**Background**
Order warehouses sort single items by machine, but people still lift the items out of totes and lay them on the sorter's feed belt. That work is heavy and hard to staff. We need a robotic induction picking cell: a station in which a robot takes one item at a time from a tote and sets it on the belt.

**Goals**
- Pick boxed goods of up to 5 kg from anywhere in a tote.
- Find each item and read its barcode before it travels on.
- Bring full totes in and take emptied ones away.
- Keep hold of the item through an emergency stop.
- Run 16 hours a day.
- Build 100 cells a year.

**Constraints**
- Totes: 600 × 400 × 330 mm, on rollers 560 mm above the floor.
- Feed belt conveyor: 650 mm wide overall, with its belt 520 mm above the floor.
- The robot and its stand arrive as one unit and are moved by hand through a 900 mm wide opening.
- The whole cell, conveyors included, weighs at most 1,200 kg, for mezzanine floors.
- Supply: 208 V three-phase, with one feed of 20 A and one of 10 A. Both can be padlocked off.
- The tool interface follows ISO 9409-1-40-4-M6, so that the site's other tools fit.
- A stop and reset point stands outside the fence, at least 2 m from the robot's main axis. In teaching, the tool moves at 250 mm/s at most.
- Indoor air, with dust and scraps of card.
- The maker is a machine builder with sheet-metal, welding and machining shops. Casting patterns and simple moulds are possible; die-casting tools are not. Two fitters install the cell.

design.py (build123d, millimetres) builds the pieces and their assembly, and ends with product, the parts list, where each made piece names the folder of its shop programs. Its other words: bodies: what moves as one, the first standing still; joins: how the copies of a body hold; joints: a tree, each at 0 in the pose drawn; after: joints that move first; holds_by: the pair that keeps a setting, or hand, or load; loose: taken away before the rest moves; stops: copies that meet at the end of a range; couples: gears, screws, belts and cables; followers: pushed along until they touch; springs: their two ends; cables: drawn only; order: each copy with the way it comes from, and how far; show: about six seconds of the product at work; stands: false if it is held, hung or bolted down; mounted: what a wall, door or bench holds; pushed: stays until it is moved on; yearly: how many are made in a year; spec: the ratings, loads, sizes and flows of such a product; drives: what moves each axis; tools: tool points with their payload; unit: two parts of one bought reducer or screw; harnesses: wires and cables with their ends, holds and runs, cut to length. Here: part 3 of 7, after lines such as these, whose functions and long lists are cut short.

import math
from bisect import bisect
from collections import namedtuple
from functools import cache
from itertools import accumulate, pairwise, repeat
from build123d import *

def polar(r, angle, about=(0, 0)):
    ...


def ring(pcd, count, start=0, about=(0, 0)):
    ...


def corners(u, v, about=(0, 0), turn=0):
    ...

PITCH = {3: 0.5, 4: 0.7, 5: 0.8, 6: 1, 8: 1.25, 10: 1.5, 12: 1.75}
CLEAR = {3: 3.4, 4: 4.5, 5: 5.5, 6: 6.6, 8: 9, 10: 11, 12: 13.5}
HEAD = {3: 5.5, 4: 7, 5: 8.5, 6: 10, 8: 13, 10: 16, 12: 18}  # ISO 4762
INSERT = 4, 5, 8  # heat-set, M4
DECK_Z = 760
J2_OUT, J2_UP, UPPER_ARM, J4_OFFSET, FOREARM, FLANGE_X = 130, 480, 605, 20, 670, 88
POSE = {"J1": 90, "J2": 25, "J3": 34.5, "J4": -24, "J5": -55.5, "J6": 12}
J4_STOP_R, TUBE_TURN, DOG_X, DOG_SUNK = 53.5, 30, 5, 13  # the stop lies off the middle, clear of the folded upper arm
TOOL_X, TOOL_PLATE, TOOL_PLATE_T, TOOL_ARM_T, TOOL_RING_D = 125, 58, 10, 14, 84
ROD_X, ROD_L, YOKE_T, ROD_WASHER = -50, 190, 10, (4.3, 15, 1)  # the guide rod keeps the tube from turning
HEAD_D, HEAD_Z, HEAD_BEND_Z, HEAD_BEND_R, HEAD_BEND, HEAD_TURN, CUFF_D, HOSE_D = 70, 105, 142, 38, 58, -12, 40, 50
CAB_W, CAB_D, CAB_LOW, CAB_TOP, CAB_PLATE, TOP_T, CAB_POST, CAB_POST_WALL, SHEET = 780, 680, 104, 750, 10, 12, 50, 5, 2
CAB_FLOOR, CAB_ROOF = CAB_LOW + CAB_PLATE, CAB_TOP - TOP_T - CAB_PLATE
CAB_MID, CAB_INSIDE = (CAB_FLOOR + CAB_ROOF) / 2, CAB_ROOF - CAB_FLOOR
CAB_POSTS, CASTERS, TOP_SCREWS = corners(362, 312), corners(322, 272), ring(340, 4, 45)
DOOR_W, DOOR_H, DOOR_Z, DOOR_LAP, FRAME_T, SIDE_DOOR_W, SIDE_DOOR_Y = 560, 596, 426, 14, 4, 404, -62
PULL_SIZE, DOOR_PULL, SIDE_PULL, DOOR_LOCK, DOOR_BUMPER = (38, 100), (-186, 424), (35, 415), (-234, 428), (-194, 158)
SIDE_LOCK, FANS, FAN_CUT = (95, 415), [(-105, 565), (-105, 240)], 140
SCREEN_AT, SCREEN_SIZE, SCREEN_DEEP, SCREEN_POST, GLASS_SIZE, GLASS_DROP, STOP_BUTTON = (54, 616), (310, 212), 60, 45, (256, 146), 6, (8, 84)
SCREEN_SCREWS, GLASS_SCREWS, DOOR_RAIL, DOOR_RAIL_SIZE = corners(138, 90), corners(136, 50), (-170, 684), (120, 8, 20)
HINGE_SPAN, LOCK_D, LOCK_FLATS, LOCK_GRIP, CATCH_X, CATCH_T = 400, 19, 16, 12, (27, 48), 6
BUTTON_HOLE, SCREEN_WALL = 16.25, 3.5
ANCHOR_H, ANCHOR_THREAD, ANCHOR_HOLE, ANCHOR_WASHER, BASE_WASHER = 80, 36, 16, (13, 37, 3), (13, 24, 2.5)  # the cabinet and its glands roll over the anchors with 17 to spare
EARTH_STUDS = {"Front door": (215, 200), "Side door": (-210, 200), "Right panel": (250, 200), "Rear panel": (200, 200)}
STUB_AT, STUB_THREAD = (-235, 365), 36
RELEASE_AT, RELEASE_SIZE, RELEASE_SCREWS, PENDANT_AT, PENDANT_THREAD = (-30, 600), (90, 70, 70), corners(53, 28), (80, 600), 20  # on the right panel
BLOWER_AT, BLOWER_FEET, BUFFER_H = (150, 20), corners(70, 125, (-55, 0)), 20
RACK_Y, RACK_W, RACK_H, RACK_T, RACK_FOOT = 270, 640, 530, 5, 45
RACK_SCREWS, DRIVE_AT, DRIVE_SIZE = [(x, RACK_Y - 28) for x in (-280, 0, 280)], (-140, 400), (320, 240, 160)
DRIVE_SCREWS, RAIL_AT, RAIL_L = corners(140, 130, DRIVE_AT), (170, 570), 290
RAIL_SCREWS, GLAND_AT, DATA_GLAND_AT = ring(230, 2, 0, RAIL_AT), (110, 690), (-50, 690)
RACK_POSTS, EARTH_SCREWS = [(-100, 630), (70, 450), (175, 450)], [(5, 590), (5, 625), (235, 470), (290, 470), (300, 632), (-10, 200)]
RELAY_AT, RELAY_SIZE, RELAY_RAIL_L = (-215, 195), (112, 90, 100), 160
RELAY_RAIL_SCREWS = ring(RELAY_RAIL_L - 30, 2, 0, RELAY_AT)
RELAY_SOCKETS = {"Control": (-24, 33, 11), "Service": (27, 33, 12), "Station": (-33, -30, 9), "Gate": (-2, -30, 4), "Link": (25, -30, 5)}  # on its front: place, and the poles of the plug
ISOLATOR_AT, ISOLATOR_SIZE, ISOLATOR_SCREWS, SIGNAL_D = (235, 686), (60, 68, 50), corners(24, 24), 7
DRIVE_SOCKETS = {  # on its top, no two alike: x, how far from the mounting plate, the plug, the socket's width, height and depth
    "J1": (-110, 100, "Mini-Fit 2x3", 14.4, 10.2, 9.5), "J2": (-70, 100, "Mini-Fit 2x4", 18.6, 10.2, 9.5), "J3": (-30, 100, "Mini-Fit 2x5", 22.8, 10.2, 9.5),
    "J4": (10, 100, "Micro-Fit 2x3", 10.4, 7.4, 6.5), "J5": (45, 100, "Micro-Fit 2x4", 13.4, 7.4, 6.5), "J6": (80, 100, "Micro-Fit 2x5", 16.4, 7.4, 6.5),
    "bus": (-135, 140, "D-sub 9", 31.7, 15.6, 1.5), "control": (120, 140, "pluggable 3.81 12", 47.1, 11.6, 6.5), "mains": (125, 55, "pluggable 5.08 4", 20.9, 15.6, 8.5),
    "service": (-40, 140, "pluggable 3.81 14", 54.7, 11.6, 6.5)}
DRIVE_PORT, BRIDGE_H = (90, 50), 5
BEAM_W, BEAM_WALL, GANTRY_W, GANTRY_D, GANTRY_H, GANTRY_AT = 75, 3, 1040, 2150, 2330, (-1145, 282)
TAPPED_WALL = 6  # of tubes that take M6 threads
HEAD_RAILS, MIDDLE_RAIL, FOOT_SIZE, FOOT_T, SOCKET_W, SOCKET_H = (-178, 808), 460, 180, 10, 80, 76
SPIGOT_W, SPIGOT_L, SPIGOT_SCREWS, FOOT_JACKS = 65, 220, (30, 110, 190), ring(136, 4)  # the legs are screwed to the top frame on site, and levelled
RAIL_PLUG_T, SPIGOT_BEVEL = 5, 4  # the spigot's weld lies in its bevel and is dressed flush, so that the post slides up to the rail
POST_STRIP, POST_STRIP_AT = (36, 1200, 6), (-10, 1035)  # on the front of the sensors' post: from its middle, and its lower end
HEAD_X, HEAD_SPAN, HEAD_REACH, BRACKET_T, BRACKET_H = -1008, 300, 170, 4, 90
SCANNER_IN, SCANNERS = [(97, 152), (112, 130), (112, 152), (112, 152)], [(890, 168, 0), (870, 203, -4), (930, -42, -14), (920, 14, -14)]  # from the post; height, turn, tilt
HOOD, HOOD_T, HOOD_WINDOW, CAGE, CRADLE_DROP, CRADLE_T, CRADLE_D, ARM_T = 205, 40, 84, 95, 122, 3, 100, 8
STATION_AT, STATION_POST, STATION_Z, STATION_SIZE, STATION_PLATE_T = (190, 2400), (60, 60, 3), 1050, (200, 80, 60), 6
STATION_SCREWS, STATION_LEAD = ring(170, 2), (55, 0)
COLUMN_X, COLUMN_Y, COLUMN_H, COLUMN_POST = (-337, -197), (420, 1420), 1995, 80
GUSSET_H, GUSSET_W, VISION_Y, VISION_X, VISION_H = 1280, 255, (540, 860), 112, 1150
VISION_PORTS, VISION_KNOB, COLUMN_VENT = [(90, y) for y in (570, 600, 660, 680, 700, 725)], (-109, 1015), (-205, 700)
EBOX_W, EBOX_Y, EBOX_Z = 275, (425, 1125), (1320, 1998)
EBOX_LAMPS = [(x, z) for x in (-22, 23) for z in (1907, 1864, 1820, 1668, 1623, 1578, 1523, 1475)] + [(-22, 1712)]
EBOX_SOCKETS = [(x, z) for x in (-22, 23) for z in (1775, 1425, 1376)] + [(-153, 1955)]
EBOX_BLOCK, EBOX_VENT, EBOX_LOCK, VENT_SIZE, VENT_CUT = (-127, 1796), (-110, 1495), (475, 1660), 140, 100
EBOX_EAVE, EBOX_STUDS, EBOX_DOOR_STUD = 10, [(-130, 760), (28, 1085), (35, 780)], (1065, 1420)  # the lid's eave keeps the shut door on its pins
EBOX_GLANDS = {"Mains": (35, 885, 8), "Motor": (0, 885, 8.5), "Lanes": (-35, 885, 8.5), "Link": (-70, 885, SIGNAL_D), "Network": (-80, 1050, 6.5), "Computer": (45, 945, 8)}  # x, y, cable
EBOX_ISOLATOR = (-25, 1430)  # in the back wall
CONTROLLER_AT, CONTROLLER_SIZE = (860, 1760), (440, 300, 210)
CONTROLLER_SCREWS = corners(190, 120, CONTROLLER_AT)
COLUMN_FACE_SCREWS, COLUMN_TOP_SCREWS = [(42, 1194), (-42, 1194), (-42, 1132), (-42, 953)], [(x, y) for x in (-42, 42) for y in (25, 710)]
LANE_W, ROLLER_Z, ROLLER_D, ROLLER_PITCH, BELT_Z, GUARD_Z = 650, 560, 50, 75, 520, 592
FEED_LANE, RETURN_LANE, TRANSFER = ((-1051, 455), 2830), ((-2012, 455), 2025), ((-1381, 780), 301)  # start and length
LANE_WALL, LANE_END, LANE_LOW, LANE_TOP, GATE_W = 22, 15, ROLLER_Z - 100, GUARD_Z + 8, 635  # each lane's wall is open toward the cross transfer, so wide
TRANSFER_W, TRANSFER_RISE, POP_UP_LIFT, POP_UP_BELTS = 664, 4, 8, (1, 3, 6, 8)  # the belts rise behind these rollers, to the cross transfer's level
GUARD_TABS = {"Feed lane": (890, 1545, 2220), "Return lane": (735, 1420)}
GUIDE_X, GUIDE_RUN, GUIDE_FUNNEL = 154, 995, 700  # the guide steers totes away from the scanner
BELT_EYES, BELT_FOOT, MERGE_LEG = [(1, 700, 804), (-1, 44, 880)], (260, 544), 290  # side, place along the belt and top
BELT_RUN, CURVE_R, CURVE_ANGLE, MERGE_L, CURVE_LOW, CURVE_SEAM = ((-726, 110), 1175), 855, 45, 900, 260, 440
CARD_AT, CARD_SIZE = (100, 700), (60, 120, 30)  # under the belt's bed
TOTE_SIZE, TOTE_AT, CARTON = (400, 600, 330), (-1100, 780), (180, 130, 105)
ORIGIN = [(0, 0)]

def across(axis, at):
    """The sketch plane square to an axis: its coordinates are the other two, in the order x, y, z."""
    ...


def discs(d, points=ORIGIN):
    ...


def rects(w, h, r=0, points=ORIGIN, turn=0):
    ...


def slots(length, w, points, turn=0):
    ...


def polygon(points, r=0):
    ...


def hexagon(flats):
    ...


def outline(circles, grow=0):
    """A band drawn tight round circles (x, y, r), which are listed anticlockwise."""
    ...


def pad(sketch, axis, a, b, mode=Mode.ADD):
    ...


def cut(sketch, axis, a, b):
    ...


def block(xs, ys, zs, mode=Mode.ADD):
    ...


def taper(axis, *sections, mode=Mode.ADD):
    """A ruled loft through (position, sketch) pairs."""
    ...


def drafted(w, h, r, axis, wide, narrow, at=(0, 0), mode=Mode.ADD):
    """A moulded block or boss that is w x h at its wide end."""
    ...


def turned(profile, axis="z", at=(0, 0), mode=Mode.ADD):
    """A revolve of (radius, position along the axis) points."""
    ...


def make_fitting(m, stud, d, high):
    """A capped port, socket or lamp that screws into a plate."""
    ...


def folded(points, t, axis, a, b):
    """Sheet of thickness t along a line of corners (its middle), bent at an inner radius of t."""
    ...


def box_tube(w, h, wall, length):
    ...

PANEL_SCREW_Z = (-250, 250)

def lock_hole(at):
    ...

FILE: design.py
def door_leaf(width, x, pull, lock, stud):
    pad(rects(width, DOOR_H, 4, [(x, DOOR_Z)]), "z", -SHEET, 0)
    cut(rects(*PULL_SIZE, 0, [pull]), "z", -SHEET, 0)
    cut(discs(5, [stud]), "z", -SHEET, 0)
    lock_hole(lock)


def about(centre, points):
    return [(centre[0] + x, centre[1] + y) for x, y in points]


DOOR_RAIL_SCREWS, BUMPER_SCREWS = ring(90, 2), ring(24, 2)


def make_front_door():
    with BuildPart() as p:
        door_leaf(DOOR_W, 0, DOOR_PULL, DOOR_LOCK, EARTH_STUDS["Front door"])
        cut(discs(CLEAR[4], about(SCREEN_AT, SCREEN_SCREWS) + about(DOOR_RAIL, DOOR_RAIL_SCREWS) + about(DOOR_BUMPER, BUMPER_SCREWS)), "z", -SHEET, 0)
        cut(rects(150, 130, 12, about(SCREEN_AT, [(0, 30)])), "z", -SHEET, 0)
    return p.part


def make_side_door():
    with BuildPart() as p:
        door_leaf(SIDE_DOOR_W, SIDE_DOOR_Y, SIDE_PULL, SIDE_LOCK, EARTH_STUDS["Side door"])
        cut(rects(FAN_CUT, FAN_CUT, 0, FANS), "z", -SHEET, 0)
    return p.part


def screwed_panel(post, hole_d, holes, vents, stud):
    with BuildPart() as p:
        pad(rects(2 * post + 26, CAB_INSIDE - 2, 3, [(0, CAB_MID)]), "z", 0, SHEET)
        cut(discs(CLEAR[5], corners(post, PANEL_SCREW_Z[1], (0, CAB_MID))), "z", 0, SHEET)
        cut(discs(hole_d, holes), "z", 0, SHEET)
        cut(discs(5, [stud]), "z", 0, SHEET)
        cut(slots(160, 6, [(vents, CAB_FLOOR + 50 + 16 * k) for k in range(8)]), "z", 0, SHEET)
    return p.part


def make_right_panel():
    with BuildPart() as p:
        add(screwed_panel(CAB_POSTS[0][1], STUB_THREAD + 0.5, [STUB_AT], 60, EARTH_STUDS["Right panel"]))
        cut(rects(RELEASE_SIZE[0] - 10, RELEASE_SIZE[1] - 10, 4, [RELEASE_AT]), "z", 0, SHEET)
        cut(discs(CLEAR[4], about(RELEASE_AT, RELEASE_SCREWS)), "z", 0, SHEET)
        cut(discs(PENDANT_THREAD + 0.5, [PENDANT_AT]), "z", 0, SHEET)
    return p.part


def make_rear_panel():
    isolator = (-ISOLATOR_AT[0], ISOLATOR_AT[1])
    with BuildPart() as p:
        add(screwed_panel(CAB_POSTS[0][0], 20.5, [(-x, z) for x, z in (GLAND_AT, DATA_GLAND_AT)], 0, EARTH_STUDS["Rear panel"]))
        cut(discs(12, [isolator]), "z", 0, SHEET)
        cut(discs(CLEAR[4], about(isolator, ISOLATOR_SCREWS)), "z", 0, SHEET)
    return p.part


WELD_ON_HINGE_L = 50  # length
WELD_ON_HINGE_D = 10  # barrel diameter
WELD_ON_HINGE_PIN = 6  # pin diameter
WELD_ON_HINGE_LIFT = 18  # height that the door lifts to come off
WELD_ON_HINGE_RING = 1  # thickness of the brass ring between the halves
WELD_ON_HINGE_NIPPLE = 0  # 1 if the upper half has a grease nipple M6, else 0


def weld_on_hinge_helper(side):
    """Half a barrel with its rounded end; side -1 is the lower half."""
    long = (WELD_ON_HINGE_L - WELD_ON_HINGE_RING) / 2
    with BuildPart() as half:
        with Locations(Location((0, side * (WELD_ON_HINGE_L - long) / 2, WELD_ON_HINGE_D / 2), (90, 0, 0))):
            Cylinder(WELD_ON_HINGE_D / 2, long)
        fillet(half.edges().filter_by(GeomType.CIRCLE).sort_by(lambda e: side * e.center().Y)[-1], WELD_ON_HINGE_D * 0.36)
    return half.part


def make_weld_on_hinge_lower_half():
    with BuildPart() as half:
        add(weld_on_hinge_helper(-1))
        with Locations(Location((0, (WELD_ON_HINGE_LIFT - WELD_ON_HINGE_RING) / 2, WELD_ON_HINGE_D / 2), (90, 0, 0))):
            Cylinder(WELD_ON_HINGE_PIN / 2, WELD_ON_HINGE_LIFT + WELD_ON_HINGE_RING)
        chamfer(half.edges().filter_by(GeomType.CIRCLE).sort_by(Axis.Y)[-1], WELD_ON_HINGE_PIN * 0.15)
    return half.part


def make_weld_on_hinge_upper_half():
    with BuildPart() as half:
        add(weld_on_hinge_helper(1))
        with Locations(Location((0, WELD_ON_HINGE_LIFT / 2, WELD_ON_HINGE_D / 2), (90, 0, 0))):
            Cylinder(WELD_ON_HINGE_PIN / 2 + 0.1, WELD_ON_HINGE_LIFT + 2, mode=Mode.SUBTRACT)
        if WELD_ON_HINGE_NIPPLE:
            with Locations((0, WELD_ON_HINGE_L / 4, WELD_ON_HINGE_D - 0.5)):
                Cylinder(3.8, 3.5, align=(Align.CENTER, Align.CENTER, Align.MIN))
                Cylinder(2.2, 8, align=(Align.CENTER, Align.CENTER, Align.MIN))
                with Locations((0, 0, 7)):
                    Cylinder(3.2, 2.5, align=(Align.CENTER, Align.CENTER, Align.MIN))
                Cylinder(1, 20, mode=Mode.SUBTRACT)  # the grease's way to the pin
    return half.part


def make_weld_on_hinge_ring():
    with BuildPart() as ring:
        with Locations(Location((0, 0, WELD_ON_HINGE_D / 2), (90, 0, 0))):
            Cylinder(WELD_ON_HINGE_D / 2, WELD_ON_HINGE_RING - 0.04)
            Cylinder(WELD_ON_HINGE_PIN / 2 + 0.1, WELD_ON_HINGE_RING, mode=Mode.SUBTRACT)
    return ring.part


def snap_body(w, h, deep):
    pad(rects(w - 0.3, h - 0.3), "z", -deep, 0)
    for s in (-1, 1):
        pad(polygon([(s * (w / 2 - 1), -SHEET), (s * (w / 2 + 0.5), -SHEET), (s * (w / 2 - 1), -SHEET - 6)]), "y", -10, 10)


def make_flush_pull():
    w, h = PULL_SIZE
    with BuildPart() as p:
        pad(rects(w + 8, h + 10, 3), "z", 0, 3)
        snap_body(w, h, 18)
        cut(rects(w - 3.5, h - 20, 3), "z", -16.5, 3)
    return p.part


def make_filter_fan():
    with BuildPart() as p:
        pad(rects(168, 160, 5), "z", 0, 6)
        for k in range(9):
            pad(polygon([(-72 + 16 * k, 6), (-72 + 16 * k, 14), (-57 + 16 * k, 6)]), "x", -78, 78)
        snap_body(FAN_CUT, FAN_CUT, 22)
        pad(rects(120, 120, 6), "z", -60, -22)
        cut(discs(114), "z", -60, 3)
        pad(discs(50), "z", -58, 3)
    return p.part


def make_floor_anchor():
    with BuildPart() as p:
        pad(discs(22), "z", 0, ANCHOR_H)
        cut(discs(12), "z", ANCHOR_H - ANCHOR_THREAD, ANCHOR_H)
    return p.part


def make_lock_barrel():
    with BuildPart() as p:
        pad(discs(LOCK_D) & rects(2 * LOCK_D, LOCK_FLATS), "z", -16, 0)
        pad(discs(23), "z", 0, 2.5)
        chamfer(p.edges().sort_by(Axis.Z)[-1], 1)
        cut(discs(13.1), "z", -16, 2.5)
    return p.part


def make_lock_plug():
    """With its cranked cam."""
    root, tip = -16.2, -LOCK_GRIP - 0.2
    with BuildPart() as p:
        pad(discs(13), "z", root, 2.5)
        cut(rects(2.3, 7.8), "z", -13, 2.5)
        pad(polygon([(-8, root), (13, root), (13, tip), (35, tip), (35, tip - 2), (15, tip - 2), (15, root - 2), (-8, root - 2)]), "y", -8, 8)
        pad(hexagon(8), "z", root - 5.5, root - 2)
    return p.part


def make_lock_catch():
    with BuildPart() as p:
        block(CATCH_X, (-20, 20), (0, CATCH_T))
    return p.part


def make_tie_bridge():
    with BuildPart() as p:
        folded([(s * x, z) for s in (-1, 1) for x, z in [(6, BRIDGE_H - 0.5), (6, 0.5), (16, 0.5)][::s]], 1, "y", -5, 5)
    return p.part


def make_nut(m, flats, high):
    with BuildPart() as p:
        pad(hexagon(flats), "z", 0, high)
        cut(discs(m), "z", 0, high)
    return p.part


def make_gland(cable_d, m=20, stud=9):
    with BuildPart() as p:
        add(make_fitting(m, stud, m + 4, 24))
        cut(discs(cable_d), "z", -stud, 24)
    return p.part


def make_door_rail():
    with BuildPart() as p:
        pad(rects(*DOOR_RAIL_SIZE[:2]), "z", 0, DOOR_RAIL_SIZE[2])
        cut(discs(4, DOOR_RAIL_SCREWS), "z", 0, 12)
    return p.part


def make_door_bumper():
    with BuildPart() as p:
        pad(rects(44, 54, 6), "z", 0, 22)
        fillet(p.faces().sort_by(Axis.Z)[-1].edges(), 4)
        cut(discs(4, BUMPER_SCREWS), "z", 0, 12)
    return p.part


def screen_skin():
    with BuildPart() as p:
        drafted(*SCREEN_SIZE, 30, "z", 0, SCREEN_DEEP)
        fillet(p.faces().sort_by(Axis.Z)[-1].edges(), 4)
    return p.part


def make_screen_housing():
    (w, h), inside = SCREEN_SIZE, SCREEN_DEEP - SCREEN_WALL
    with BuildPart() as p:
        add(screen_skin())
        drafted(w - 2 * SCREEN_WALL, h - 2 * SCREEN_WALL, 30 - SCREEN_WALL, "z", 0, inside, mode=Mode.SUBTRACT)
        for d, low, places in ((10, SCREEN_POST, SCREEN_SCREWS), (10, SCREEN_DEEP - 16, GLASS_SCREWS)):
            for at in places:
                drafted(d, d, d / 2, "z", inside, low, at)
        drafted(GLASS_SIZE[0] + 1, GLASS_SIZE[1] + 1, 3, "z", inside, SCREEN_DEEP, (0, -GLASS_DROP), Mode.SUBTRACT)
        cut(discs(INSERT[1], SCREEN_SCREWS), "z", SCREEN_POST, inside)
        cut(discs(INSERT[1], GLASS_SCREWS), "z", SCREEN_DEEP - 16, inside)
        cut(discs(BUTTON_HOLE, [STOP_BUTTON]), "z", 0, SCREEN_DEEP)
    return p.part


def make_touch_panel():
    with BuildPart() as p:
        pad(rects(*GLASS_SIZE, 3, [(0, -GLASS_DROP)]), "z", 20, SCREEN_DEEP - 1)
        pad(rects(286, 116, 4), "z", SCREEN_DEEP - 18, SCREEN_DEEP - 16)
        cut(discs(CLEAR[4], GLASS_SCREWS), "z", 20, SCREEN_DEEP)
    return p.part


def make_stop_button():
    with BuildPart() as p:
        turned([(0, -28), (6, -28), (6, -10), (8, -10), (8, 0), (10, 0), (10, 5), (7, 5), (7, 13), (15, 13), (15, 22), (11, 26), (0, 27)])
    return p.part


def make_lifting_cap():
    with BuildPart() as p:
        pad(discs(54), "z", 0, 8)
        fillet(p.edges().sort_by(Axis.Z)[-1], 7)
        pad(discs(12), "z", -10, 0)
    return p.part


def make_caster():
    """A wheel behind a foot that is screwed down to level."""
    with BuildPart() as p:
        pad(rects(84, 84, 10), "z", CAB_LOW - 6, CAB_LOW)
        taper("z", (38, outline([(8, 0, 40), (-42, 0, 28)])), (CAB_LOW - 6, outline([(1, 0, 38), (-10, 0, 32)])))
        turned([(0, 0), (34, 0), (34, 10), (14, 18), (14, 24), (30, 24), (30, 34), (14, 34), (14, 40), (0, 40)], "z", (14, 0))
        turned([(0, -15), (28, -15), (32, -11), (32, 11), (28, 15), (0, 15)], "y", (-52, 33))
        pad(discs(12), "z", CAB_LOW, CAB_FLOOR)
    return p.part


# ======== Vacuum and electrics in the cabinet
def make_hose_stub():
    r, thread = CUFF_D / 2, STUB_THREAD / 2
    with BuildPart() as p:
        turned([(14, -18), (thread - 1.5, -18), (thread, -16.5), (thread, -4), (thread - 1.2, -4), (thread - 1.2, 0), (29, 0), (29, 8), (r, 8), (r, 40), (r - 1, 43), (14, 43)])
    return p.part


FILTER_L, VALVE_L, CHECK_L, BLOWER_PORT, SENSOR_PORT, SOLENOID_Z = 150, 110, 50, (-175, -55, 40), [(0, -27)], -72


def make_release_valve():
    with BuildPart() as p:
        pad(rects(76, 76, 8), "z", -VALVE_L, 0)
        block((-24, 24), (38, 100), (SOLENOID_Z - 25, SOLENOID_Z + 25))  # solenoid
        pad(discs(44, [(0, -VALVE_L / 2)]), "y", -100, -38)  # vent silencer
        cut(discs(30), "z", -VALVE_L, 0)
        cut(discs(STUB_THREAD), "z", -20, 0)
        cut(discs(STUB_THREAD), "z", -VALVE_L, 20 - VALVE_L)
        cut(discs(10, SENSOR_PORT), "y", 26, 38)  # gauge port, on the cup's side of the seat
        cut(discs(3, SENSOR_PORT), "y", 0, 26)
    return p.part


def make_check_valve():
    with BuildPart() as p:
        pad(discs(STUB_THREAD), "z", 0, 16)
        pad(hexagon(55), "z", -CHECK_L, 0)
        pad(discs(CUFF_D), "z", -CHECK_L - 30, -CHECK_L)
        cut(discs(28), "z", -CHECK_L - 30, 16)
    return p.part


def make_inlet_filter():
    """It comes first, so that dust and scraps from the goods reach neither valve."""
    with BuildPart() as p:
        turned([(0, 0), (29, 0), (29, -FILTER_L), (STUB_THREAD / 2, -FILTER_L), (STUB_THREAD / 2, -FILTER_L - 16), (0, -FILTER_L - 16)])
        turned([(0, 34), (48, 34), (50, -40), (46, -40), (44, -150), (36, -160), (0, -160)], "y", (0, -FILTER_L / 2))
        cut(discs(28), "z", -FILTER_L - 16, 0)
        cut(discs(STUB_THREAD), "z", -20, 0)
    return p.part

def make_blower():
    x, y, z = BLOWER_PORT
    with BuildPart() as p:
        turned([(0, -130), (70, -130), (76, -120), (76, 40), (140, 40), (160, 60), (160, 125), (140, 145), (90, 145), (80, 130), (0, 130)], "x", (0, 170))
        pad(discs(74, [(y, z), (-y, z)]), "x", x + 30, 60)  # silencers
        pad(discs(CUFF_D, [(y, z), (-y, z)]), "x", x, x + 30)
        pad(rects(170, 280, 10, [(-55, 0)]), "z", 0, 5)
        block((-90, 0), (-45, 45), (235, 290))  # terminal box
        cut(discs(32, [(y, z), (-y, z)]), "x", x, 102)
        cut(discs(30, [(85, z)]), "y", y, -y)
        cut(discs(CLEAR[8], BLOWER_FEET), "z", 0, 5)
    return p.part


def make_blower_buffer():
    with BuildPart() as p:
        pad(discs(30), "z", 0, BUFFER_H)
        pad(discs(8), "z", -CAB_PLATE, 0)
        cut(discs(8), "z", BUFFER_H - 10, BUFFER_H)
    return p.part


PANEL_X = CAB_POSTS[0][0] + CAB_POST / 2
CHECK_OUT = Vector(PANEL_X - VALVE_L - CHECK_L - FILTER_L, *STUB_AT)
BLOWER_IN = Vector(*BLOWER_AT, CAB_FLOOR + BUFFER_H) + BLOWER_PORT + Vector(30, 0, 0)


EXHAUST_AT = (BLOWER_IN.X - 85, BLOWER_AT[1] - BLOWER_PORT[1])


def make_exhaust_elbow():
    """It leads the blower's hot air out through the floor."""
    start = Vector(BLOWER_IN.X, EXHAUST_AT[1], BLOWER_IN.Z)
    with BuildPart() as p:
        with BuildLine() as way:
            FilletPolyline(start, (*EXHAUST_AT, start.Z), (*EXHAUST_AT, CAB_LOW), radius=45)
        with BuildSketch(Plane(start, z_dir=(1, 0, 0))):
            Circle(CUFF_D / 2 + 4)
            Circle(CUFF_D / 2 - 0.1, mode=Mode.SUBTRACT)
        sweep(path=way.wire())
    return p.part


def make_blower_hose():
    turn = BLOWER_IN.X - 50
    a, b = Vector(turn, CHECK_OUT.Y, CHECK_OUT.Z), Vector(turn, BLOWER_IN.Y, BLOWER_IN.Z)
    with BuildPart() as p:
        with BuildLine() as way:
            Line(CHECK_OUT, a)
            ThreePointArc(a, (a + b) / 2 - Vector((a - b).length / 2, 0, 0), b)
            Line(b, BLOWER_IN)
        with BuildSketch(Plane(CHECK_OUT, z_dir=(1, 0, 0))):
            Circle(CUFF_D / 2 + 4)
            Circle(CUFF_D / 2 - 0.1, mode=Mode.SUBTRACT)
        sweep(path=way.wire())
    return p.part


RACK_LINE = [(RACK_Y - RACK_FOOT, CAB_FLOOR + RACK_T / 2), (RACK_Y + RACK_T / 2, CAB_FLOOR + RACK_T / 2), (RACK_Y + RACK_T / 2, CAB_FLOOR + RACK_H)]


def make_mounting_plate():
    with BuildPart() as p:
        folded(RACK_LINE, RACK_T, "x", -RACK_W / 2, RACK_W / 2)
        cut(discs(CLEAR[6], RACK_SCREWS), "z", CAB_FLOOR, CAB_FLOOR + RACK_T)
        cut(discs(5, DRIVE_SCREWS + RAIL_SCREWS + RELAY_RAIL_SCREWS + EARTH_SCREWS + RACK_POSTS), "y", RACK_Y, RACK_Y + RACK_T)
    return p.part


def make_drive_unit():
    w, h, deep = DRIVE_SIZE
    with BuildPart() as p:
        pad(rects(w, h + 40, 4), "z", 0, 3)
        pad(rects(w, h, 3), "z", 3, deep)
        cut(rects(1.5, h, 0, [(40 * k - 120, 0) for k in range(6)]), "z", deep - 2, deep)
        for x, z, _, wide, high, sunk in DRIVE_SOCKETS.values():
            cut(rects(wide, high, 0, [(x, z)]), "y", h / 2 - sunk, h / 2)
        cut(rects(12, 9, 0, [DRIVE_PORT]), "y", h / 2 - 1.5, h / 2)  # RJ45 socket
        cut(discs(CLEAR[5], [(x - DRIVE_AT[0], z - DRIVE_AT[1]) for x, z in DRIVE_SCREWS]), "z", 0, 3)
    return p.part


def make_din_rail(length, screws):
    with BuildPart() as p:
        pad(rects(length, 35), "z", 0, 7.5)  # EN 60715
        cut(rects(length, 25), "z", 1, 7.5)
        cut(rects(length, 8, 0, [(0, 17.5), (0, -17.5)]), "z", 0, 6.5)
        cut(discs(CLEAR[5], ring(math.dist(*screws), 2)), "z", 0, 1)
    return p.part


def make_isolator():
    w, h, deep = ISOLATOR_SIZE
    with BuildPart() as p:
        pad(rects(w, h, 3), "z", -deep, 0)
        cut(discs(4, ISOLATOR_SCREWS), "z", -12, 0)
    return p.part


def make_isolator_handle():
    with BuildPart() as p:
        pad(rects(64, 64, 5), "z", 0, 4)
        pad(discs(52), "z", 4, 18)
        pad(slots(50, 14, ORIGIN, 90), "z", 18, 34)
        cut(discs(8.5, [(y, 26) for y in (-14, 0, 14)]), "x", -7, 7)  # for padlocks
        pad(rects(6, 6), "z", -SHEET, 0)
        cut(discs(CLEAR[4], ISOLATOR_SCREWS), "z", 0, 4)
    return p.part


def make_brake_release():
    """Its flange lies behind the panel, at z = 0."""
    w, h, deep = RELEASE_SIZE
    with BuildPart() as p:
        pad(rects(w, h, 4), "z", -deep, 0)
        pad(rects(w + 28, h, 4), "z", -12, 0)
        pad(rects(w - 11, h - 11, 4), "z", 0, SHEET + 3)
        pad(discs(30, [(-19, 0), (19, 0)]), "z", SHEET + 3, SHEET + 12)
        pad(slots(30, 8, [(-19, 0)], 90), "z", SHEET + 12, SHEET + 24)  # axis selector
        cut(discs(24, [(19, 0)]), "z", SHEET + 7, SHEET + 12)  # the button is sunk in its guard
        cut(discs(4, RELEASE_SCREWS), "z", -12, 0)
    return p.part


def make_pendant_socket():
    """With the bridging plug that stands in for the pendant."""
    with BuildPart() as p:
        add(make_fitting(PENDANT_THREAD, 14, 30, 22))
        pad(discs(27), "z", 18, 50)
        chamfer(p.edges().sort_by(Axis.Z)[-1], 3)
    return p.part


def make_rail_device(w, h, deep):
    with BuildPart() as p:
        pad(rects(w, h, 2), "z", 4, deep)
        pad(rects(w - 8, 40, 2), "z", deep, deep + 8)
        cut(rects(w, 34), "z", 4, 6.5)
        cut(rects(w, 35), "z", 6.5, 7.5)
    return p.part


def make_safety_relay():
    with BuildPart() as p:
        add(make_rail_device(*RELAY_SIZE))
        for x, z, poles in RELAY_SOCKETS.values():
            cut(rects(3.81 * poles + 1.4, 11.6, 0, [(x, z)]), "z", RELAY_SIZE[2] - 6.5, RELAY_SIZE[2])
    return p.part


# ======== Gantry
POST_L = GANTRY_H - BEAM_W - FOOT_T
HEAD_SCREWS, HEAD_FOOT = (-100, 100), 135


def gantry_tube(length):
    with BuildPart() as p:
        box_tube(BEAM_W, BEAM_W, BEAM_WALL, length)
    return p.part


def make_gantry_post():
    with BuildPart() as p:
        box_tube(BEAM_W, BEAM_W, BEAM_WALL, POST_L)
        cut(discs(CLEAR[8], [(0, POST_L - z) for z in SPIGOT_SCREWS]), "x", 0, BEAM_W)
    return p.part


def make_leg_spigot():
    with BuildPart() as p:
        box_tube(SPIGOT_W, SPIGOT_W, TAPPED_WALL, SPIGOT_L)
        chamfer(p.faces().sort_by(Axis.Z)[-1].outer_wire().edges(), SPIGOT_BEVEL)
        cut(discs(8, [(0, SPIGOT_L - z) for z in SPIGOT_SCREWS]), "x", 0, BEAM_W)
    return p.part


def make_post_strip():
    with BuildPart() as p:
        pad(rects(*POST_STRIP[:2], 0, [(0, POST_STRIP[1] / 2)]), "z", 0, POST_STRIP[2])
    return p.part


def make_rail_plug():
    with BuildPart() as p:
        pad(rects(BEAM_W, BEAM_W, 2 * BEAM_WALL), "z", 0, RAIL_PLUG_T)
        chamfer(p.faces().sort_by(Axis.Z)[-1].edges(), 2)
        pad(rects(BEAM_W - 2 * BEAM_WALL, BEAM_W - 2 * BEAM_WALL, BEAM_WALL), "z", -20, 0)
        cut(rects(BEAM_W - 12, BEAM_W - 12, 2), "z", -20, 0)
    return p.part


def make_end_rail():
    return gantry_tube(GANTRY_W)


def make_side_rail():
    return gantry_tube(GANTRY_D - 2 * BEAM_W)


def make_middle_rail():
    return gantry_tube(GANTRY_W - 2 * BEAM_W)


def make_head_rail():
    head = HEAD_X - GANTRY_AT[0] + GANTRY_W / 2 - BEAM_W
    with BuildPart() as p:
        box_tube(BEAM_W, BEAM_W, TAPPED_WALL, GANTRY_W - 2 * BEAM_W)
        cut(discs(6, [(0, head + x) for x in HEAD_SCREWS]), "y", -BEAM_W, 0)
        cut(discs(6, [(0, head + s * HEAD_FOOT) for s in (-1, 1)]), "x", -BEAM_W, 0)
    return p.part


def make_post_socket():
    with BuildPart() as p:
        box_tube(SOCKET_W, SOCKET_W, SHEET, SOCKET_H)
    return p.part


def make_gantry_foot():
    with BuildPart() as p:
        pad(rects(FOOT_SIZE, FOOT_SIZE, 12), "z", 0, FOOT_T)
        cut(discs(14, corners(68, 68) + ORIGIN), "z", 0, FOOT_T)
        cut(discs(10, FOOT_JACKS), "z", 0, FOOT_T)
    return p.part


BRACKET_LINE = [(s * (HEAD_SPAN - BRACKET_T) / 2, y) for s in (-1, 1) for y in (-BRACKET_T / 2, -HEAD_REACH)[::s]]
DEPTH_CAMERA_SCREWS, PROCESSOR_AT, SHELF_Z = [(-145, 0), (-95, 0)], (0, -190), BEAM_W / 2 + 4
PROCESSOR_SCREWS = ring(44, 2, 0, PROCESSOR_AT)


def make_head_bracket():
    """The origin of the head's pieces is at mid-height on the rail's front face."""
    with BuildPart() as p:
        folded(BRACKET_LINE, BRACKET_T, "z", -BRACKET_H / 2, BRACKET_H / 2)
        cut(discs(CLEAR[6], [(x, 0) for x in HEAD_SCREWS]), "y", -BRACKET_T, 0)
        cut(discs(5, corners(HEAD_SPAN / 2 - 20, 22)), "y", -BRACKET_T, 0)
        cut(discs(CLEAR[6], DEPTH_CAMERA_SCREWS), "x", -HEAD_SPAN, HEAD_SPAN)
    return p.part


def make_depth_camera():
    half = HEAD_SPAN / 2 - BRACKET_T
    with BuildPart() as p:
        pad(rects(80, 50, 8, [(-120, 0)]), "x", -half, half)
        pad(rects(220, 150, 14, [(0, -150)]), "z", -50, 20)
        pad(discs(34, [(x, -150) for x in (-75, 0, 75)]), "z", -54, -50)  # lenses and projector
        for s in (-1, 1):
            cut(discs(6, DEPTH_CAMERA_SCREWS), "x", s * half, s * (half - 14))
    return p.part


def make_image_processor():
    with BuildPart() as p:
        pad(rects(70, 56, 5, [PROCESSOR_AT]), "z", SHELF_Z, SHELF_Z + 66)
        pad(discs(26, [PROCESSOR_AT]), "z", SHELF_Z + 66, SHELF_Z + 81)
        cut(discs(4, PROCESSOR_SCREWS), "z", SHELF_Z, SHELF_Z + 12)
    return p.part


def head_roof(wall=0):
    rows = (BEAM_W / 2, 219, 214), (125 - wall / 4, 215, 210), (165 - wall / 2, 150, 170), (188 - wall, 90, 100)
    with BuildPart() as p:
        taper("z", *((z, rects(w - 2 * wall, d - 2 * wall, 14 - wall, [(0, -50)])) for z, w, d in rows))
        for s in (-1, 1):  # a recess in each slope
            drafted(60 + 2 * wall, 80 + 2 * wall, 6 + wall, "z", rows[-1][0] + wall, 138 - wall, (s * 104, -50), Mode.SUBTRACT)
    return p.part


def make_head_cover():
    top, eave = BEAM_W / 2, 85
    with BuildPart() as p:
        add(head_roof())
        drafted(2 * HEAD_FOOT + 28, 44, 4, "z", top, SHELF_Z, (0, top))
        drafted(84, 76, 4, "z", top, SHELF_Z, (0, -186))
        for s in (-1, 1):
            drafted(4, 68, 1.5, "z", top, eave + 15, (s * 38.5, -184))
            drafted(200, 200, 4, "z", top, eave, (s * 145, -86), Mode.SUBTRACT)
        add(head_roof(3), mode=Mode.SUBTRACT)
        cut(discs(CLEAR[6], ring(2 * HEAD_FOOT, 2, 0, (0, top))), "z", top, SHELF_Z)
        cut(discs(CLEAR[4], PROCESSOR_SCREWS), "z", top, SHELF_Z)
    return p.part


SCANNER_SCREWS = ring(48, 2)


def hood_skin():
    with BuildPart() as p:
        drafted(HOOD, HOOD, 32, "y", -HOOD_T / 2, HOOD_T / 2)
        fillet(p.faces().sort_by(Axis.Y)[-1].edges(), 4)
    return p.part


def hood_window():
    with BuildPart() as p:
        drafted(HOOD_WINDOW, HOOD_WINDOW, 8, "y", HOOD_T / 2, 4 - CAGE)
    return p.part


def hood_moulding():
    """It looks along +y and tilts about x."""
    half, back = HOOD_T / 2, -CAGE
    with BuildPart() as p:
        add(hood_skin())
        drafted(HOOD - 7, HOOD - 7, 28.5, "y", -half, half - 4, mode=Mode.SUBTRACT)
        drafted(HOOD_WINDOW + 8, HOOD_WINDOW + 8, 12, "y", half - 4, back)
        add(hood_window(), mode=Mode.SUBTRACT)
        for s in (-1, 1):
            cut(polygon([(back, s * 30), (-half, s * 33), (-half, s * 60), (back, s * 60)]), "x", -60, 60)
        drafted(24, 44, 3, "y", back, back + 4, mode=Mode.SUBTRACT)
        cut(discs(CLEAR[4], SCANNER_SCREWS), "y", back, back + 4)
    return p.part


def make_scanner_hood():
    with BuildPart() as p:
        add(hood_moulding())
        for s in (-1, 1):
            cut(discs(CLEAR[6]), "x", s * (HOOD / 2 - 6), s * HOOD / 2)
        cut(discs(25, [(-55, 0)]), "x", -60, 60)
    return p.part


def make_scanner():
    back = 4 - CAGE
    with BuildPart() as p:
        pad(rects(72, 56, 8), "y", back, back + 50)
        pad(discs(40), "y", back + 50, back + 70)
        cut(discs(4, SCANNER_SCREWS), "y", back, back + 12)
    return p.part


CRADLE_LINE = [(s * (HOOD + CRADLE_T) / 2, z) for s in (-1, 1) for z in (CRADLE_T / 2 - CRADLE_DROP, 25)[::s]]


def make_scanner_cradle():
    with BuildPart() as p:
        folded(CRADLE_LINE, CRADLE_T, "y", -CRADLE_D / 2, CRADLE_D / 2)
        cut(discs(CLEAR[6]), "x", -HOOD, HOOD)
        cut(discs(5, [polar(40, a) for a in (250, 270, 290)]), "x", -HOOD, HOOD)
        cut(discs(CLEAR[8]), "z", -HOOD, 0)
    return p.part


def make_scanner_arm():
    x, y = max(SCANNER_IN)
    with BuildPart() as p:
        pad(polygon([(-28, BEAM_W / 2), (28, BEAM_W / 2), (x + 20, y - 40), (x + 20, y + 20), (x - 40, y + 20)]), "z", -ARM_T / 2, ARM_T / 2)
        cut(discs(8, sorted(set(SCANNER_IN))), "z", -ARM_T, ARM_T)
    return p.part


def make_side_sensor():
    """With its clip for the post."""
    half = BEAM_W / 2
    with BuildPart() as p:
        block((-half + 8, half + 3), (-half - 3, half + 3), (-20, 45))
        block((-half, half), (-half, half), (-20, 45), Mode.SUBTRACT)
        block((-half, POST_STRIP_AT[0] + POST_STRIP[0] / 2 + 6), (-half - 3, -half), (-20, 45), Mode.SUBTRACT)
        pad(polygon([(half, 45), (half + 75, 28), (half + 70, 14), (half + 92, -22), (half + 42, -52), (half + 20, -16), (half, -20)]), "y", -32, 32)
    return p.part


# ======== Stop station
STATION_POST_L = STATION_Z - STATION_PLATE_T - FOOT_T


def make_station_foot():
    with BuildPart() as p:
        pad(rects(FOOT_SIZE, FOOT_SIZE, 12), "z", 0, FOOT_T)
        cut(discs(14, corners(68, 68) + ORIGIN), "z", 0, FOOT_T)
    return p.part


def make_station_post():
    with BuildPart() as p:
        box_tube(*STATION_POST, STATION_POST_L)
    return p.part


def make_station_plate():
    with BuildPart() as p:
        pad(rects(*STATION_SIZE[:2], 6), "z", 0, STATION_PLATE_T)
        cut(discs(CLEAR[5], STATION_SCREWS), "z", 0, STATION_PLATE_T)
        cut(discs(20, [STATION_LEAD]), "z", 0, STATION_PLATE_T)
    return p.part


def make_stop_station():
    w, d, h = STATION_SIZE
    with BuildPart() as p:
        pad(rects(w, d, 6), "z", 0, h)
        turned([(0, h + 34), (17, h + 32), (20, h + 20), (12, h + 20), (12, h), (0, h)], "z", (-60, 0))  # stop
        pad(discs(28, [(0, 0), (60, 0)]), "z", h, h + 10)  # reset, and the lock of the mode selector
        pad(slots(24, 2.5, [(60, 0)]), "z", h + 10, h + 32)  # its key
        cut(discs(5, STATION_SCREWS), "z", 0, 14)
    return p.part


# ======== Column and electrical box
COLUMN_W, COLUMN_D, COLUMN_WALL = COLUMN_X[1] - COLUMN_X[0], COLUMN_Y[1] - COLUMN_Y[0], 4
COLUMN_POST_L, COLUMN_RAIL_Z = COLUMN_H - COLUMN_POST - CAB_PLATE, COLUMN_H - COLUMN_POST / 2
EBOX_SCREWS, NETWORK_SCREWS = [(y, COLUMN_RAIL_Z - 15) for y in (520, 775, 1030)], [(y, COLUMN_RAIL_Z - 15) for y in (1150, 1400)]


def make_column_post():
    with BuildPart() as p:
        box_tube(COLUMN_W, COLUMN_POST, COLUMN_WALL, COLUMN_POST_L)
        cut(discs(5, about((0, -CAB_PLATE), COLUMN_FACE_SCREWS)), "y", -COLUMN_POST, 0)
    return p.part


def make_column_rail():
    with BuildPart() as p:
        box_tube(COLUMN_W, COLUMN_POST, TAPPED_WALL, COLUMN_D - 2 * SHEET)
        cut(discs(6, [(COLUMN_RAIL_Z - z, y - COLUMN_Y[0] - SHEET) for y, z in EBOX_SCREWS + NETWORK_SCREWS]), "x", 0, COLUMN_W)
        cut(discs(5, COLUMN_TOP_SCREWS), "y", -COLUMN_POST, 0)
    return p.part


def make_column_cap():
    with BuildPart() as p:
        pad(rects(COLUMN_W, COLUMN_POST, 2 * TAPPED_WALL), "z", 0, SHEET)
    return p.part


def make_column_foot():
    with BuildPart() as p:
        pad(rects(COLUMN_W + GUSSET_W + 80, 140, 12, [(GUSSET_W / 2, 0)]), "z", 0, CAB_PLATE)
        cut(discs(14, corners(215, 15, (GUSSET_W / 2, 25)) + ORIGIN), "z", 0, CAB_PLATE)
    return p.part


def make_column_gusset():
    with BuildPart() as p:
        pad(polygon([(0, 0), (GUSSET_W, 0), (6, GUSSET_H), (0, GUSSET_H)]), "y", 0, FRAME_T)
    return p.part


def make_column_sheet():
    with BuildPart() as p:
        pad(rects(COLUMN_D - 2 * COLUMN_POST, 1300, 0, [(0, 850)]), "x", 0, SHEET)
        cut(discs(24, [(y, z) for y in (-200, 200) for z in (1150, 1350)]), "x", 0, SHEET)
        cut(discs(18, [COLUMN_VENT] + [at for k in range(1, 5) for at in ring(62 * k, 6 * k, 0, COLUMN_VENT)]), "x", 0, SHEET)
    return p.part


EBOX_RIGHT = COLUMN_X[1] + EBOX_W
EBOX_LINE = [(x, y) for y, s in ((EBOX_Y[0] + SHEET / 2, 1), (EBOX_Y[1] - SHEET / 2, -1)) for x in (EBOX_RIGHT, COLUMN_X[1] + SHEET / 2)[::s]]
BLOCK_SCREWS, NETWORK_Z, NETWORK_PORTS = ring(170, 2, 90), 1500, [(x, 1270 + 22 * k) for x in (-150, -110) for k in range(5)]


def make_box_wrap():
    with BuildPart() as p:
        folded(EBOX_LINE, SHEET, "z", EBOX_Z[0] + SHEET, EBOX_Z[1] - SHEET)
        for holes in (discs(8, EBOX_LAMPS), discs(12, EBOX_SOCKETS), discs(CLEAR[4], about(EBOX_BLOCK, BLOCK_SCREWS)), discs(24, [EBOX_BLOCK]), rects(VENT_CUT, VENT_CUT, 0, [EBOX_VENT])):
            cut(holes, "y", EBOX_Y[0], EBOX_Y[0] + SHEET)
        for holes in (discs(12, [EBOX_ISOLATOR]), discs(CLEAR[4], about(EBOX_ISOLATOR, ISOLATOR_SCREWS))):
            cut(holes, "y", EBOX_Y[1] - SHEET, EBOX_Y[1])
        cut(discs(CLEAR[6], EBOX_SCREWS), "x", COLUMN_X[1], COLUMN_X[1] + SHEET)
        cut(discs(CLEAR[5], CONTROLLER_SCREWS), "x", COLUMN_X[1], COLUMN_X[1] + SHEET)
    return p.part


def make_box_lid():
    with BuildPart() as p:
        block((COLUMN_X[1], EBOX_RIGHT + EBOX_EAVE), EBOX_Y, (0, SHEET))
    return p.part


def make_box_floor():
    with BuildPart() as p:
        block((COLUMN_X[1], EBOX_RIGHT), EBOX_Y, (0, SHEET))
        cut(discs(20.5, [(x, y) for x, y, _ in EBOX_GLANDS.values()]), "z", 0, SHEET)
        cut(discs(5, EBOX_STUDS), "z", 0, SHEET)
    return p.part


def make_box_door():
    top = EBOX_Z[1] - 2 * SHEET
    with BuildPart() as p:
        pad(rects(EBOX_Y[1] - EBOX_Y[0] + 2, top - EBOX_Z[0], 4, [(sum(EBOX_Y) / 2, (EBOX_Z[0] + top) / 2)]), "z", -SHEET, 0)
        lock_hole(EBOX_LOCK)
        cut(discs(5, [EBOX_DOOR_STUD]), "z", -SHEET, 0)
    return p.part


def make_box_vent():
    with BuildPart() as p:
        pad(rects(VENT_SIZE, VENT_SIZE, 4), "z", 0, 5)
        snap_body(VENT_CUT, VENT_CUT, 15)
        cut(rects(84, 7, 0, [(0, 13 * k) for k in range(-3, 4)]), "z", -15, 5)
    return p.part


def make_conveyor_controller():
    w, h, deep = CONTROLLER_SIZE
    with BuildPart() as p:
        pad(rects(w, h, 4, [CONTROLLER_AT]), "z", 0, deep)
        cut(discs(5, CONTROLLER_SCREWS), "z", 0, 12)
    return p.part


def make_push_in_lamp(bore, d, high):
    with BuildPart() as p:
        turned([(0, -14), (bore / 2 - 0.5, -14), (bore / 2 + 0.4, -SHEET), (bore / 2 - 0.15, -SHEET), (bore / 2 - 0.15, 0), (d / 2, 0), (d / 2, high - 3), (d / 2 - 3, high), (0, high)])
    return p.part


def make_io_block():
    with BuildPart() as p:
        pad(rects(54, 200, 8), "z", 0, 24)
        pad(discs(14, [(x, 26 * k) for x in (-13, 13) for k in range(-3, 4)]), "z", 24, 29)
        cut(discs(4, BLOCK_SCREWS), "z", 0, 12)
    return p.part


def make_network_box():
    (a, z), (b, _) = NETWORK_SCREWS
    with BuildPart() as p:
        block((COLUMN_X[1], EBOX_RIGHT), (a + 14, b - 14), (NETWORK_Z, COLUMN_H))
        cut(rects(9, 12, 0, NETWORK_PORTS), "z", NETWORK_Z, NETWORK_Z + 1.5)  # RJ45 sockets
        block((COLUMN_X[1], COLUMN_X[1] + 3), (a - 12, b + 12), (z - 15, z + 15))
        pad(rects(125, b - a - 40, 8, [(COLUMN_X[1] + 65, (a + b) / 2)]), "z", COLUMN_H, COLUMN_H + 22)
        cut(discs(CLEAR[6], NETWORK_SCREWS), "x", COLUMN_X[1], COLUMN_X[1] + 3)
    return p.part


def make_vision_cabinet():
    with BuildPart() as p:
        block((COLUMN_X[1] + 20, VISION_X), VISION_Y, (0, VISION_H))
        chamfer(p.faces().sort_by(Axis.Z)[-1].edges(), 8)
        pad(discs(12, VISION_PORTS), "z", VISION_H, VISION_H + 5)  # buttons and lamps
        cut(rects(2, VISION_Y[1] - VISION_Y[0], 0, [(VISION_X - 48, sum(VISION_Y) / 2)]), "z", VISION_H - 2, VISION_H)  # seam of their panel
        pad(discs(64, [VISION_KNOB]) - discs(48, [VISION_KNOB]), "y", VISION_Y[0] - 10, VISION_Y[0])  # ring of the sunk door lock
    return p.part


# ======== Conveyors, tote and goods: each runs along +y from its origin
def conveyor_legs(places, top):
    for y in places:
        for s in (-1, 1):
            x = s * (LANE_W / 2 - 20)
            pad(polygon(about((y, 0), [(-40, 0), (40, 0), (40, top - 95), (85, top - 20), (85, top), (-85, top), (-85, top - 20), (-40, top - 95)])), "x", x - 18, x + 18)
            pad(rects(60, 180, 0, [(x, y)]), "z", 0, 6)
            cut(rects(170, 2, 0, [(y, top - 96)]), "x", x + s * 16, x + s * 18)  # seam under the head plate
            cut(slots(70, 11, [(y + 18, 120)], 90), "x", x + s * 14, x + s * 18)  # for setting the height
        block((20 - LANE_W / 2, LANE_W / 2 - 20), (y - 15, y + 15), (top - 150, top - 110))


def make_conveyor_stand(legs, top):
    with BuildPart() as p:
        conveyor_legs(legs, top)
        block((-15, 15), (legs[0] - 15, legs[-1] + 15), (top - 150, top - 110))
    return p.part


def roller_y(k):
    return ROLLER_PITCH * (k + 0.5) + 10


LANE_IN, CARRIAGE_Z, CARRIAGE_Y = LANE_W / 2 - LANE_WALL, (LANE_LOW + 10, LANE_LOW + 26), (60, 635)


def make_roller_bed(lane, length, gate):
    """gate: the side on which the wall is open, down to below the rollers' tops."""
    with BuildPart() as p:
        block((-LANE_W / 2, LANE_W / 2), (0, length), (LANE_LOW, LANE_TOP))
        block((-LANE_IN, LANE_IN), (LANE_END, length), (LANE_LOW + 10, LANE_TOP), Mode.SUBTRACT)
        block((0, gate * LANE_W), (LANE_END, LANE_END + GATE_W), (ROLLER_Z - 8, LANE_TOP), Mode.SUBTRACT)
        block((-LANE_IN - 10, LANE_IN + 10), CARRIAGE_Y, (CARRIAGE_Z[0], CARRIAGE_Z[1] + POP_UP_LIFT), Mode.SUBTRACT)  # guides of the pop-up transfer
        for s in (-1, 1):
            pad(rects(6, 40, 0, [(s * (LANE_W / 2 + 3), y) for y in (*GUARD_TABS[lane], length - 20)]), "z", ROLLER_Z - 20, LANE_TOP + 25)
    return p.part


def make_pop_up():
    """Four narrow belts on a carriage: they rise between the rollers and take the tote off sideways, or set it down."""
    top, half = ROLLER_Z + TRANSFER_RISE - POP_UP_LIFT, LANE_IN - 3
    with BuildPart() as p:
        block((-LANE_IN - 9.8, LANE_IN + 9.8), (CARRIAGE_Y[0] + 0.2, CARRIAGE_Y[1] - 0.2), CARRIAGE_Z)
        for y in (roller_y(k - 0.5) for k in POP_UP_BELTS):
            pad(slots(2 * half, 40, [(0, top - 20)]), "y", y - 8, y + 8)
            block((40 - half, half - 40), (y - 4, y + 4), (CARRIAGE_Z[1], top - 20))
    return p.part


def make_tote_guide():
    low, top, end = ROLLER_Z + TRANSFER_RISE + 2, LANE_TOP + 3, GUIDE_RUN + GUIDE_FUNNEL
    face = [(GUIDE_X, LANE_END), (GUIDE_X, GUIDE_RUN), (LANE_IN - 3, end)]
    with BuildPart() as p:
        pad(polygon(face + [(LANE_W / 2, end), (LANE_W / 2, LANE_END)]), "z", LANE_TOP, top)
        pad(polygon(face + about((3, 0), face[::-1])), "z", low, LANE_TOP)
        cut(discs(12, [(GUIDE_X + x, 50 * k) for x in (50, 100) for k in range(1, 13)]), "z", LANE_TOP, top)
    return p.part


def make_cross_transfer():
    with BuildPart() as p:
        block((-TRANSFER_W / 2, TRANSFER_W / 2), (0, TRANSFER[1]), (LANE_LOW, LANE_TOP))
        block((LANE_WALL - TRANSFER_W / 2, TRANSFER_W / 2 - LANE_WALL), (0, TRANSFER[1]), (LANE_LOW + 10, LANE_TOP), Mode.SUBTRACT)
        cut(rects(TRANSFER_W - 160, TRANSFER[1] - 60, 10, [(0, TRANSFER[1] / 2)]), "z", LANE_LOW, LANE_TOP)
    return p.part


def make_roller(width):
    with BuildPart() as p:
        pad(discs(ROLLER_D), "x", LANE_WALL - width / 2, width / 2 - LANE_WALL)
    return p.part


def belt_section(low):
    half = [(LANE_W / 2, low), (LANE_W / 2, GUARD_Z), (LANE_W / 2 - 14, GUARD_Z), (LANE_W / 2 - 14, BELT_Z)]
    return half + [(-x, z) for x, z in half[::-1]]


BELT_LOW = BELT_Z - 105


def make_belt_bed():
    with BuildPart() as p:
        pad(polygon(belt_section(BELT_LOW)), "y", 0, BELT_RUN[1])
        turned([(0, 0), (30, 0), (30, 8), (8, 18), (8, 60), (20, 60), (20, BELT_LOW), (0, BELT_LOW)], "z", BELT_FOOT)
    return p.part


def make_belt_card():
    with BuildPart() as p:
        pad(rects(*CARD_SIZE[:2], 5, [CARD_AT]), "z", BELT_LOW - CARD_SIZE[2], BELT_LOW)
    return p.part


def make_belt_eye():
    """With its bracket; the origin is its top, on the outside of the guard, and x points outward."""
    with BuildPart() as p:
        block((0, 6), (-6, 6), (-380, -100))
        pad(polygon([(-35, -123), (35, -123), (35, -60), (35, 0), (-8, 0), (-8, -60)]), "x", 0, 6)
        block((-40, 0), (-35, 0), (-70, -10))
    return p.part


def make_merge_conveyor():
    with BuildPart() as p:
        pad(polygon(belt_section(BELT_LOW)), "y", 0, MERGE_L)
        cut(rects(10, 8, 0, [(76 * k, BELT_Z) for k in range(-3, 4)]), "y", 0, MERGE_L)  # between its strip belts
        for s in (-1, 1):
            pad(rects(26, 4, 0, [(s * (LANE_W / 2 + 13), z) for z in (GUARD_Z - 2, BELT_Z - 10)]), "y", 0, MERGE_L)
        pad(discs(120, [(70, BELT_Z - 75)]), "x", -LANE_W / 2 - 55, 10 - LANE_W / 2)  # cover of its end drum's bearing
        add(make_conveyor_stand((MERGE_LEG, MERGE_L - 130), BELT_LOW))
    return p.part


def make_belt_gearmotor():
    x, y = -LANE_W / 2 - 105, 975
    with BuildPart() as p:
        block((x - 90, -LANE_W / 2), (y - 100, y + 100), (340, 570))
        turned([(0, 570), (90, 570), (90, 790), (98, 790), (98, 830), (60, 865), (0, 865)], "z", (x, y))
        block((x - 45, x + 45), (y + 80, y + 165), (650, 760))
    return p.part


def make_belt_curve():
    with BuildPart() as p:
        seams = rects(4, 3, 0, [(s * LANE_W / 2, z) for s in (-1, 1) for z in (CURVE_LOW + 12, CURVE_SEAM)])
        revolve((polygon(belt_section(CURVE_LOW)) - seams).moved(across("y", 0)), Axis((-CURVE_R, 0, 0), (0, 0, 1)), CURVE_ANGLE)
        with Locations(Pos(-CURVE_R, 0, BELT_Z - 100) * Rot(0, 0, CURVE_ANGLE - 6) * Pos(CURVE_R - LANE_W / 2, 0, 0) * Rot(0, -90, 0)):  # flange bearing
            Cylinder(42, 24)
            Cylinder(18, 64)
    return p.part


def make_tote():
    w, d, h = TOTE_SIZE
    with BuildPart() as p:
        pad(rects(w - 24, d - 24, 12), "z", 0, h)
        for z in (0, h - 45, h - 12):
            pad(rects(w, d, 16), "z", z, z + 12)
        pad(rects(8, d - 2, 0, [(48 * k - 168, 0) for k in range(8)]), "z", 0, h)
        pad(rects(w - 2, 8, 0, [(0, 100 * k - 250) for k in range(6)]), "z", 0, h)
        cut(rects(w - 30, d - 30, 9), "z", 4, h)
        pad(rects(4, 6, 0, [(92 * k, s * (d - 32) / 2) for k in (-1, 0, 1) for s in (-1, 1)]), "z", 0, h - 6)  # guides for dividers
    return p.part


def make_block(size):
    with BuildPart() as p:
        pad(rects(*size[:2]), "z", 0, size[2])
    return p.part


# ======== Where each piece goes
BASE = Pos(0, 0, DECK_Z)
TURRET = BASE * Rot(0, 0, 90 + POSE["J1"])
UPPER = TURRET * Pos(J2_OUT, 0, J2_UP) * Rot(0, POSE["J2"] - 90, 0)
HOUSE = UPPER * Pos(UPPER_ARM, 0, 0) * Rot(0, 90 + POSE["J3"], 0)
FORE = HOUSE * Pos(0, 0, J4_OFFSET) * Rot(POSE["J4"], 0, 0)
TUBE, HAND = FORE * Rot(TUBE_TURN, 0, 0), FORE * Pos(FOREARM, 0, 0)
TILT = HAND * Rot(0, POSE["J5"], 0)
TOOL = TILT * Pos(FLANGE_X, 0, 0) * Rot(POSE["J6"], 0, 0)
SUCTION = TOOL * Pos(TOOL_X, 0, 0)
TOOL_HEAD, ROD = SUCTION * Rot(0, 0, HEAD_TURN), SUCTION * Pos(ROD_X, 0, 0)
WORLD, MITRE_TURN = Location(), POSE["J5"] - 180
FACING = {("z", 1): Rot(0, 0, 0), ("z", -1): Rot(180, 0, 0), ("y", 1): Rot(-90, 0, 0), ("y", -1): Rot(90, 0, 0), ("x", 1): Location(Plane.YZ), ("x", -1): Location(Plane.YZ) * Rot(180, 0, 0)}
PLACES, BODY, PIECES, JOINS = {}, {}, {}, []
CAST, ALU, SHEET_ALU, STEEL, SHEET_STEEL, NYLON = "aluminium A356", "aluminium 6061-T6", "aluminium 5052-H32", "mild steel S235", "steel DC01", "PA12"
BLACK, DARK, DOOR_GREY, GREY, PALE, BRIGHT = "#26282b paint", "#232323 paint", "#5c6066 paint", "#8f9092 paint", "#b9bcba paint", "aluminium"


def on(frame, axis, way, level, points=ORIGIN):
    """Places on a face square to an axis; each one's z points the given way."""
    return [frame * Pos((across(axis, level) * Pos(*p)).position) * FACING[axis, way] for p in points]


def point(frame, *xyz):
    return [round(v, 3) for v in (frame * Pos(*xyz)).position]


def way(frame, *xyz):
    return [round(v, 6) for v in (frame * Pos(Vector(xyz).normalized())).position - frame.position]


def copies(*names):
    return [f"{name}-{k + 1}" for name in names for k in range(len(PLACES[name]))]


def enter(name, body, places, entry):
    """body: one for all copies, or one for each."""
    PLACES[name], PIECES[name] = places if isinstance(places, list) else [places], entry
    BODY.update(zip(copies(name), repeat(body) if isinstance(body, str) else body))


def made(name, body, places, material, finish, **more):
    enter(name, body, places, {"folder": name.lower().replace(" ", "_"), "material": material, "finish": finish, **more})


def bought(name, body, places, what, material, finish, grams, **more):
    enter(name, body, places, {"bought": what, "material": material, "finish": finish, "grams": round(grams, 1), **more})


def screws(name, body, m, length, places):
    """All screws in metal on the arm and the blower get thread locker."""
    enter(name, body, places, {"bought": f"ISO4762 M{m}x{length}", "finish": "blackened steel"})


def dowels(name, body, d, length, places, into):
    enter(name, body, places, {"bought": f"ISO2338 {d}x{length}"})
    join(name, into, "press")


def thread(m, points, a, b, male=False, pitch=None):
    return [{"male": male, "d": m, "pitch": pitch or PITCH[m], "from": [x, y, a], "to": [x, y, b]} for x, y in points]


def cross_thread(m, axis, points, a, b):
    return [{"male": False, "d": m, "pitch": PITCH[m], "from": point(across(axis, a), *p), "to": point(across(axis, b), *p)} for p in points]


def standoffs(name, body, m, length, stud, places):
    bought(name, body, places, f"hexagon standoff M{m} x {length}, stud {stud}", "steel", "zinc steel", 0.006 * HEAD[m] ** 2 * length, threads=thread(m, ORIGIN, 0, -stud, True) + thread(m, ORIGIN, length, length - 2.5 * m))


def fitting(name, body, places, what, m, stud, finish, grams, pitch=None):
    bought(name, body, places, what, "brass", finish, grams, threads=thread(m, ORIGIN, 0, -stud, True, pitch))


def join(a, b, how):
    others = copies(b)
    JOINS.extend([one, others[k % len(others)], how] for k, one in enumerate(copies(a)))


def bearing(name, inner_body, outer_body, size, places, remark=""):
    what, grams = "sealed ball bearing {} x {} x {}".format(*size) + remark, 0.0045 * (size[1] ** 2 - size[0] ** 2) * size[2]
    bought(f"{name} inner ring", inner_body, places, what, "bearing steel", "bright steel", 0.4 * grams)
    bought(f"{name} outer ring", outer_body, places, what, "bearing steel", "bright steel", 0.6 * grams)

def servo(joint, body, s, at, screw_length, seal=None):
    what = f"AC servo motor 200 V {s.watts} W, {s.torque} N m, 3000 rpm rated and 7000 at most, {s.frame} frame, keyed shaft {s.shaft}, with 24 V spring brake and absolute encoder"
    if seal:
        what += ", and with the oil seal {} x {} x {} for running shaft up under grease".format(*seal)
        bought(f"{joint} motor seal", body, at * Pos(0, 0, 2.5 - seal[2]), what, "rubber FKM", "brown rubber", 6)
    bought(f"{joint} motor", body, at, what, "steel", "black paint", 0.55 * s.grams)
    bought(f"{joint} rotor", f"{joint} rotor", at, what, "steel", "bright steel", 0.22 * s.grams)
    bought(f"{joint} brake", body, at, what, "steel", "grey steel", 0.2 * s.grams)
    bought(f"{joint} encoder", body, at, what, "PBT", "red plastic", 0.03 * s.grams)
    screws(f"{joint} motor screw", body, s.m, screw_length, on(at, "z", -1, -s.flange, ring(s.pcd, 4, 45)))
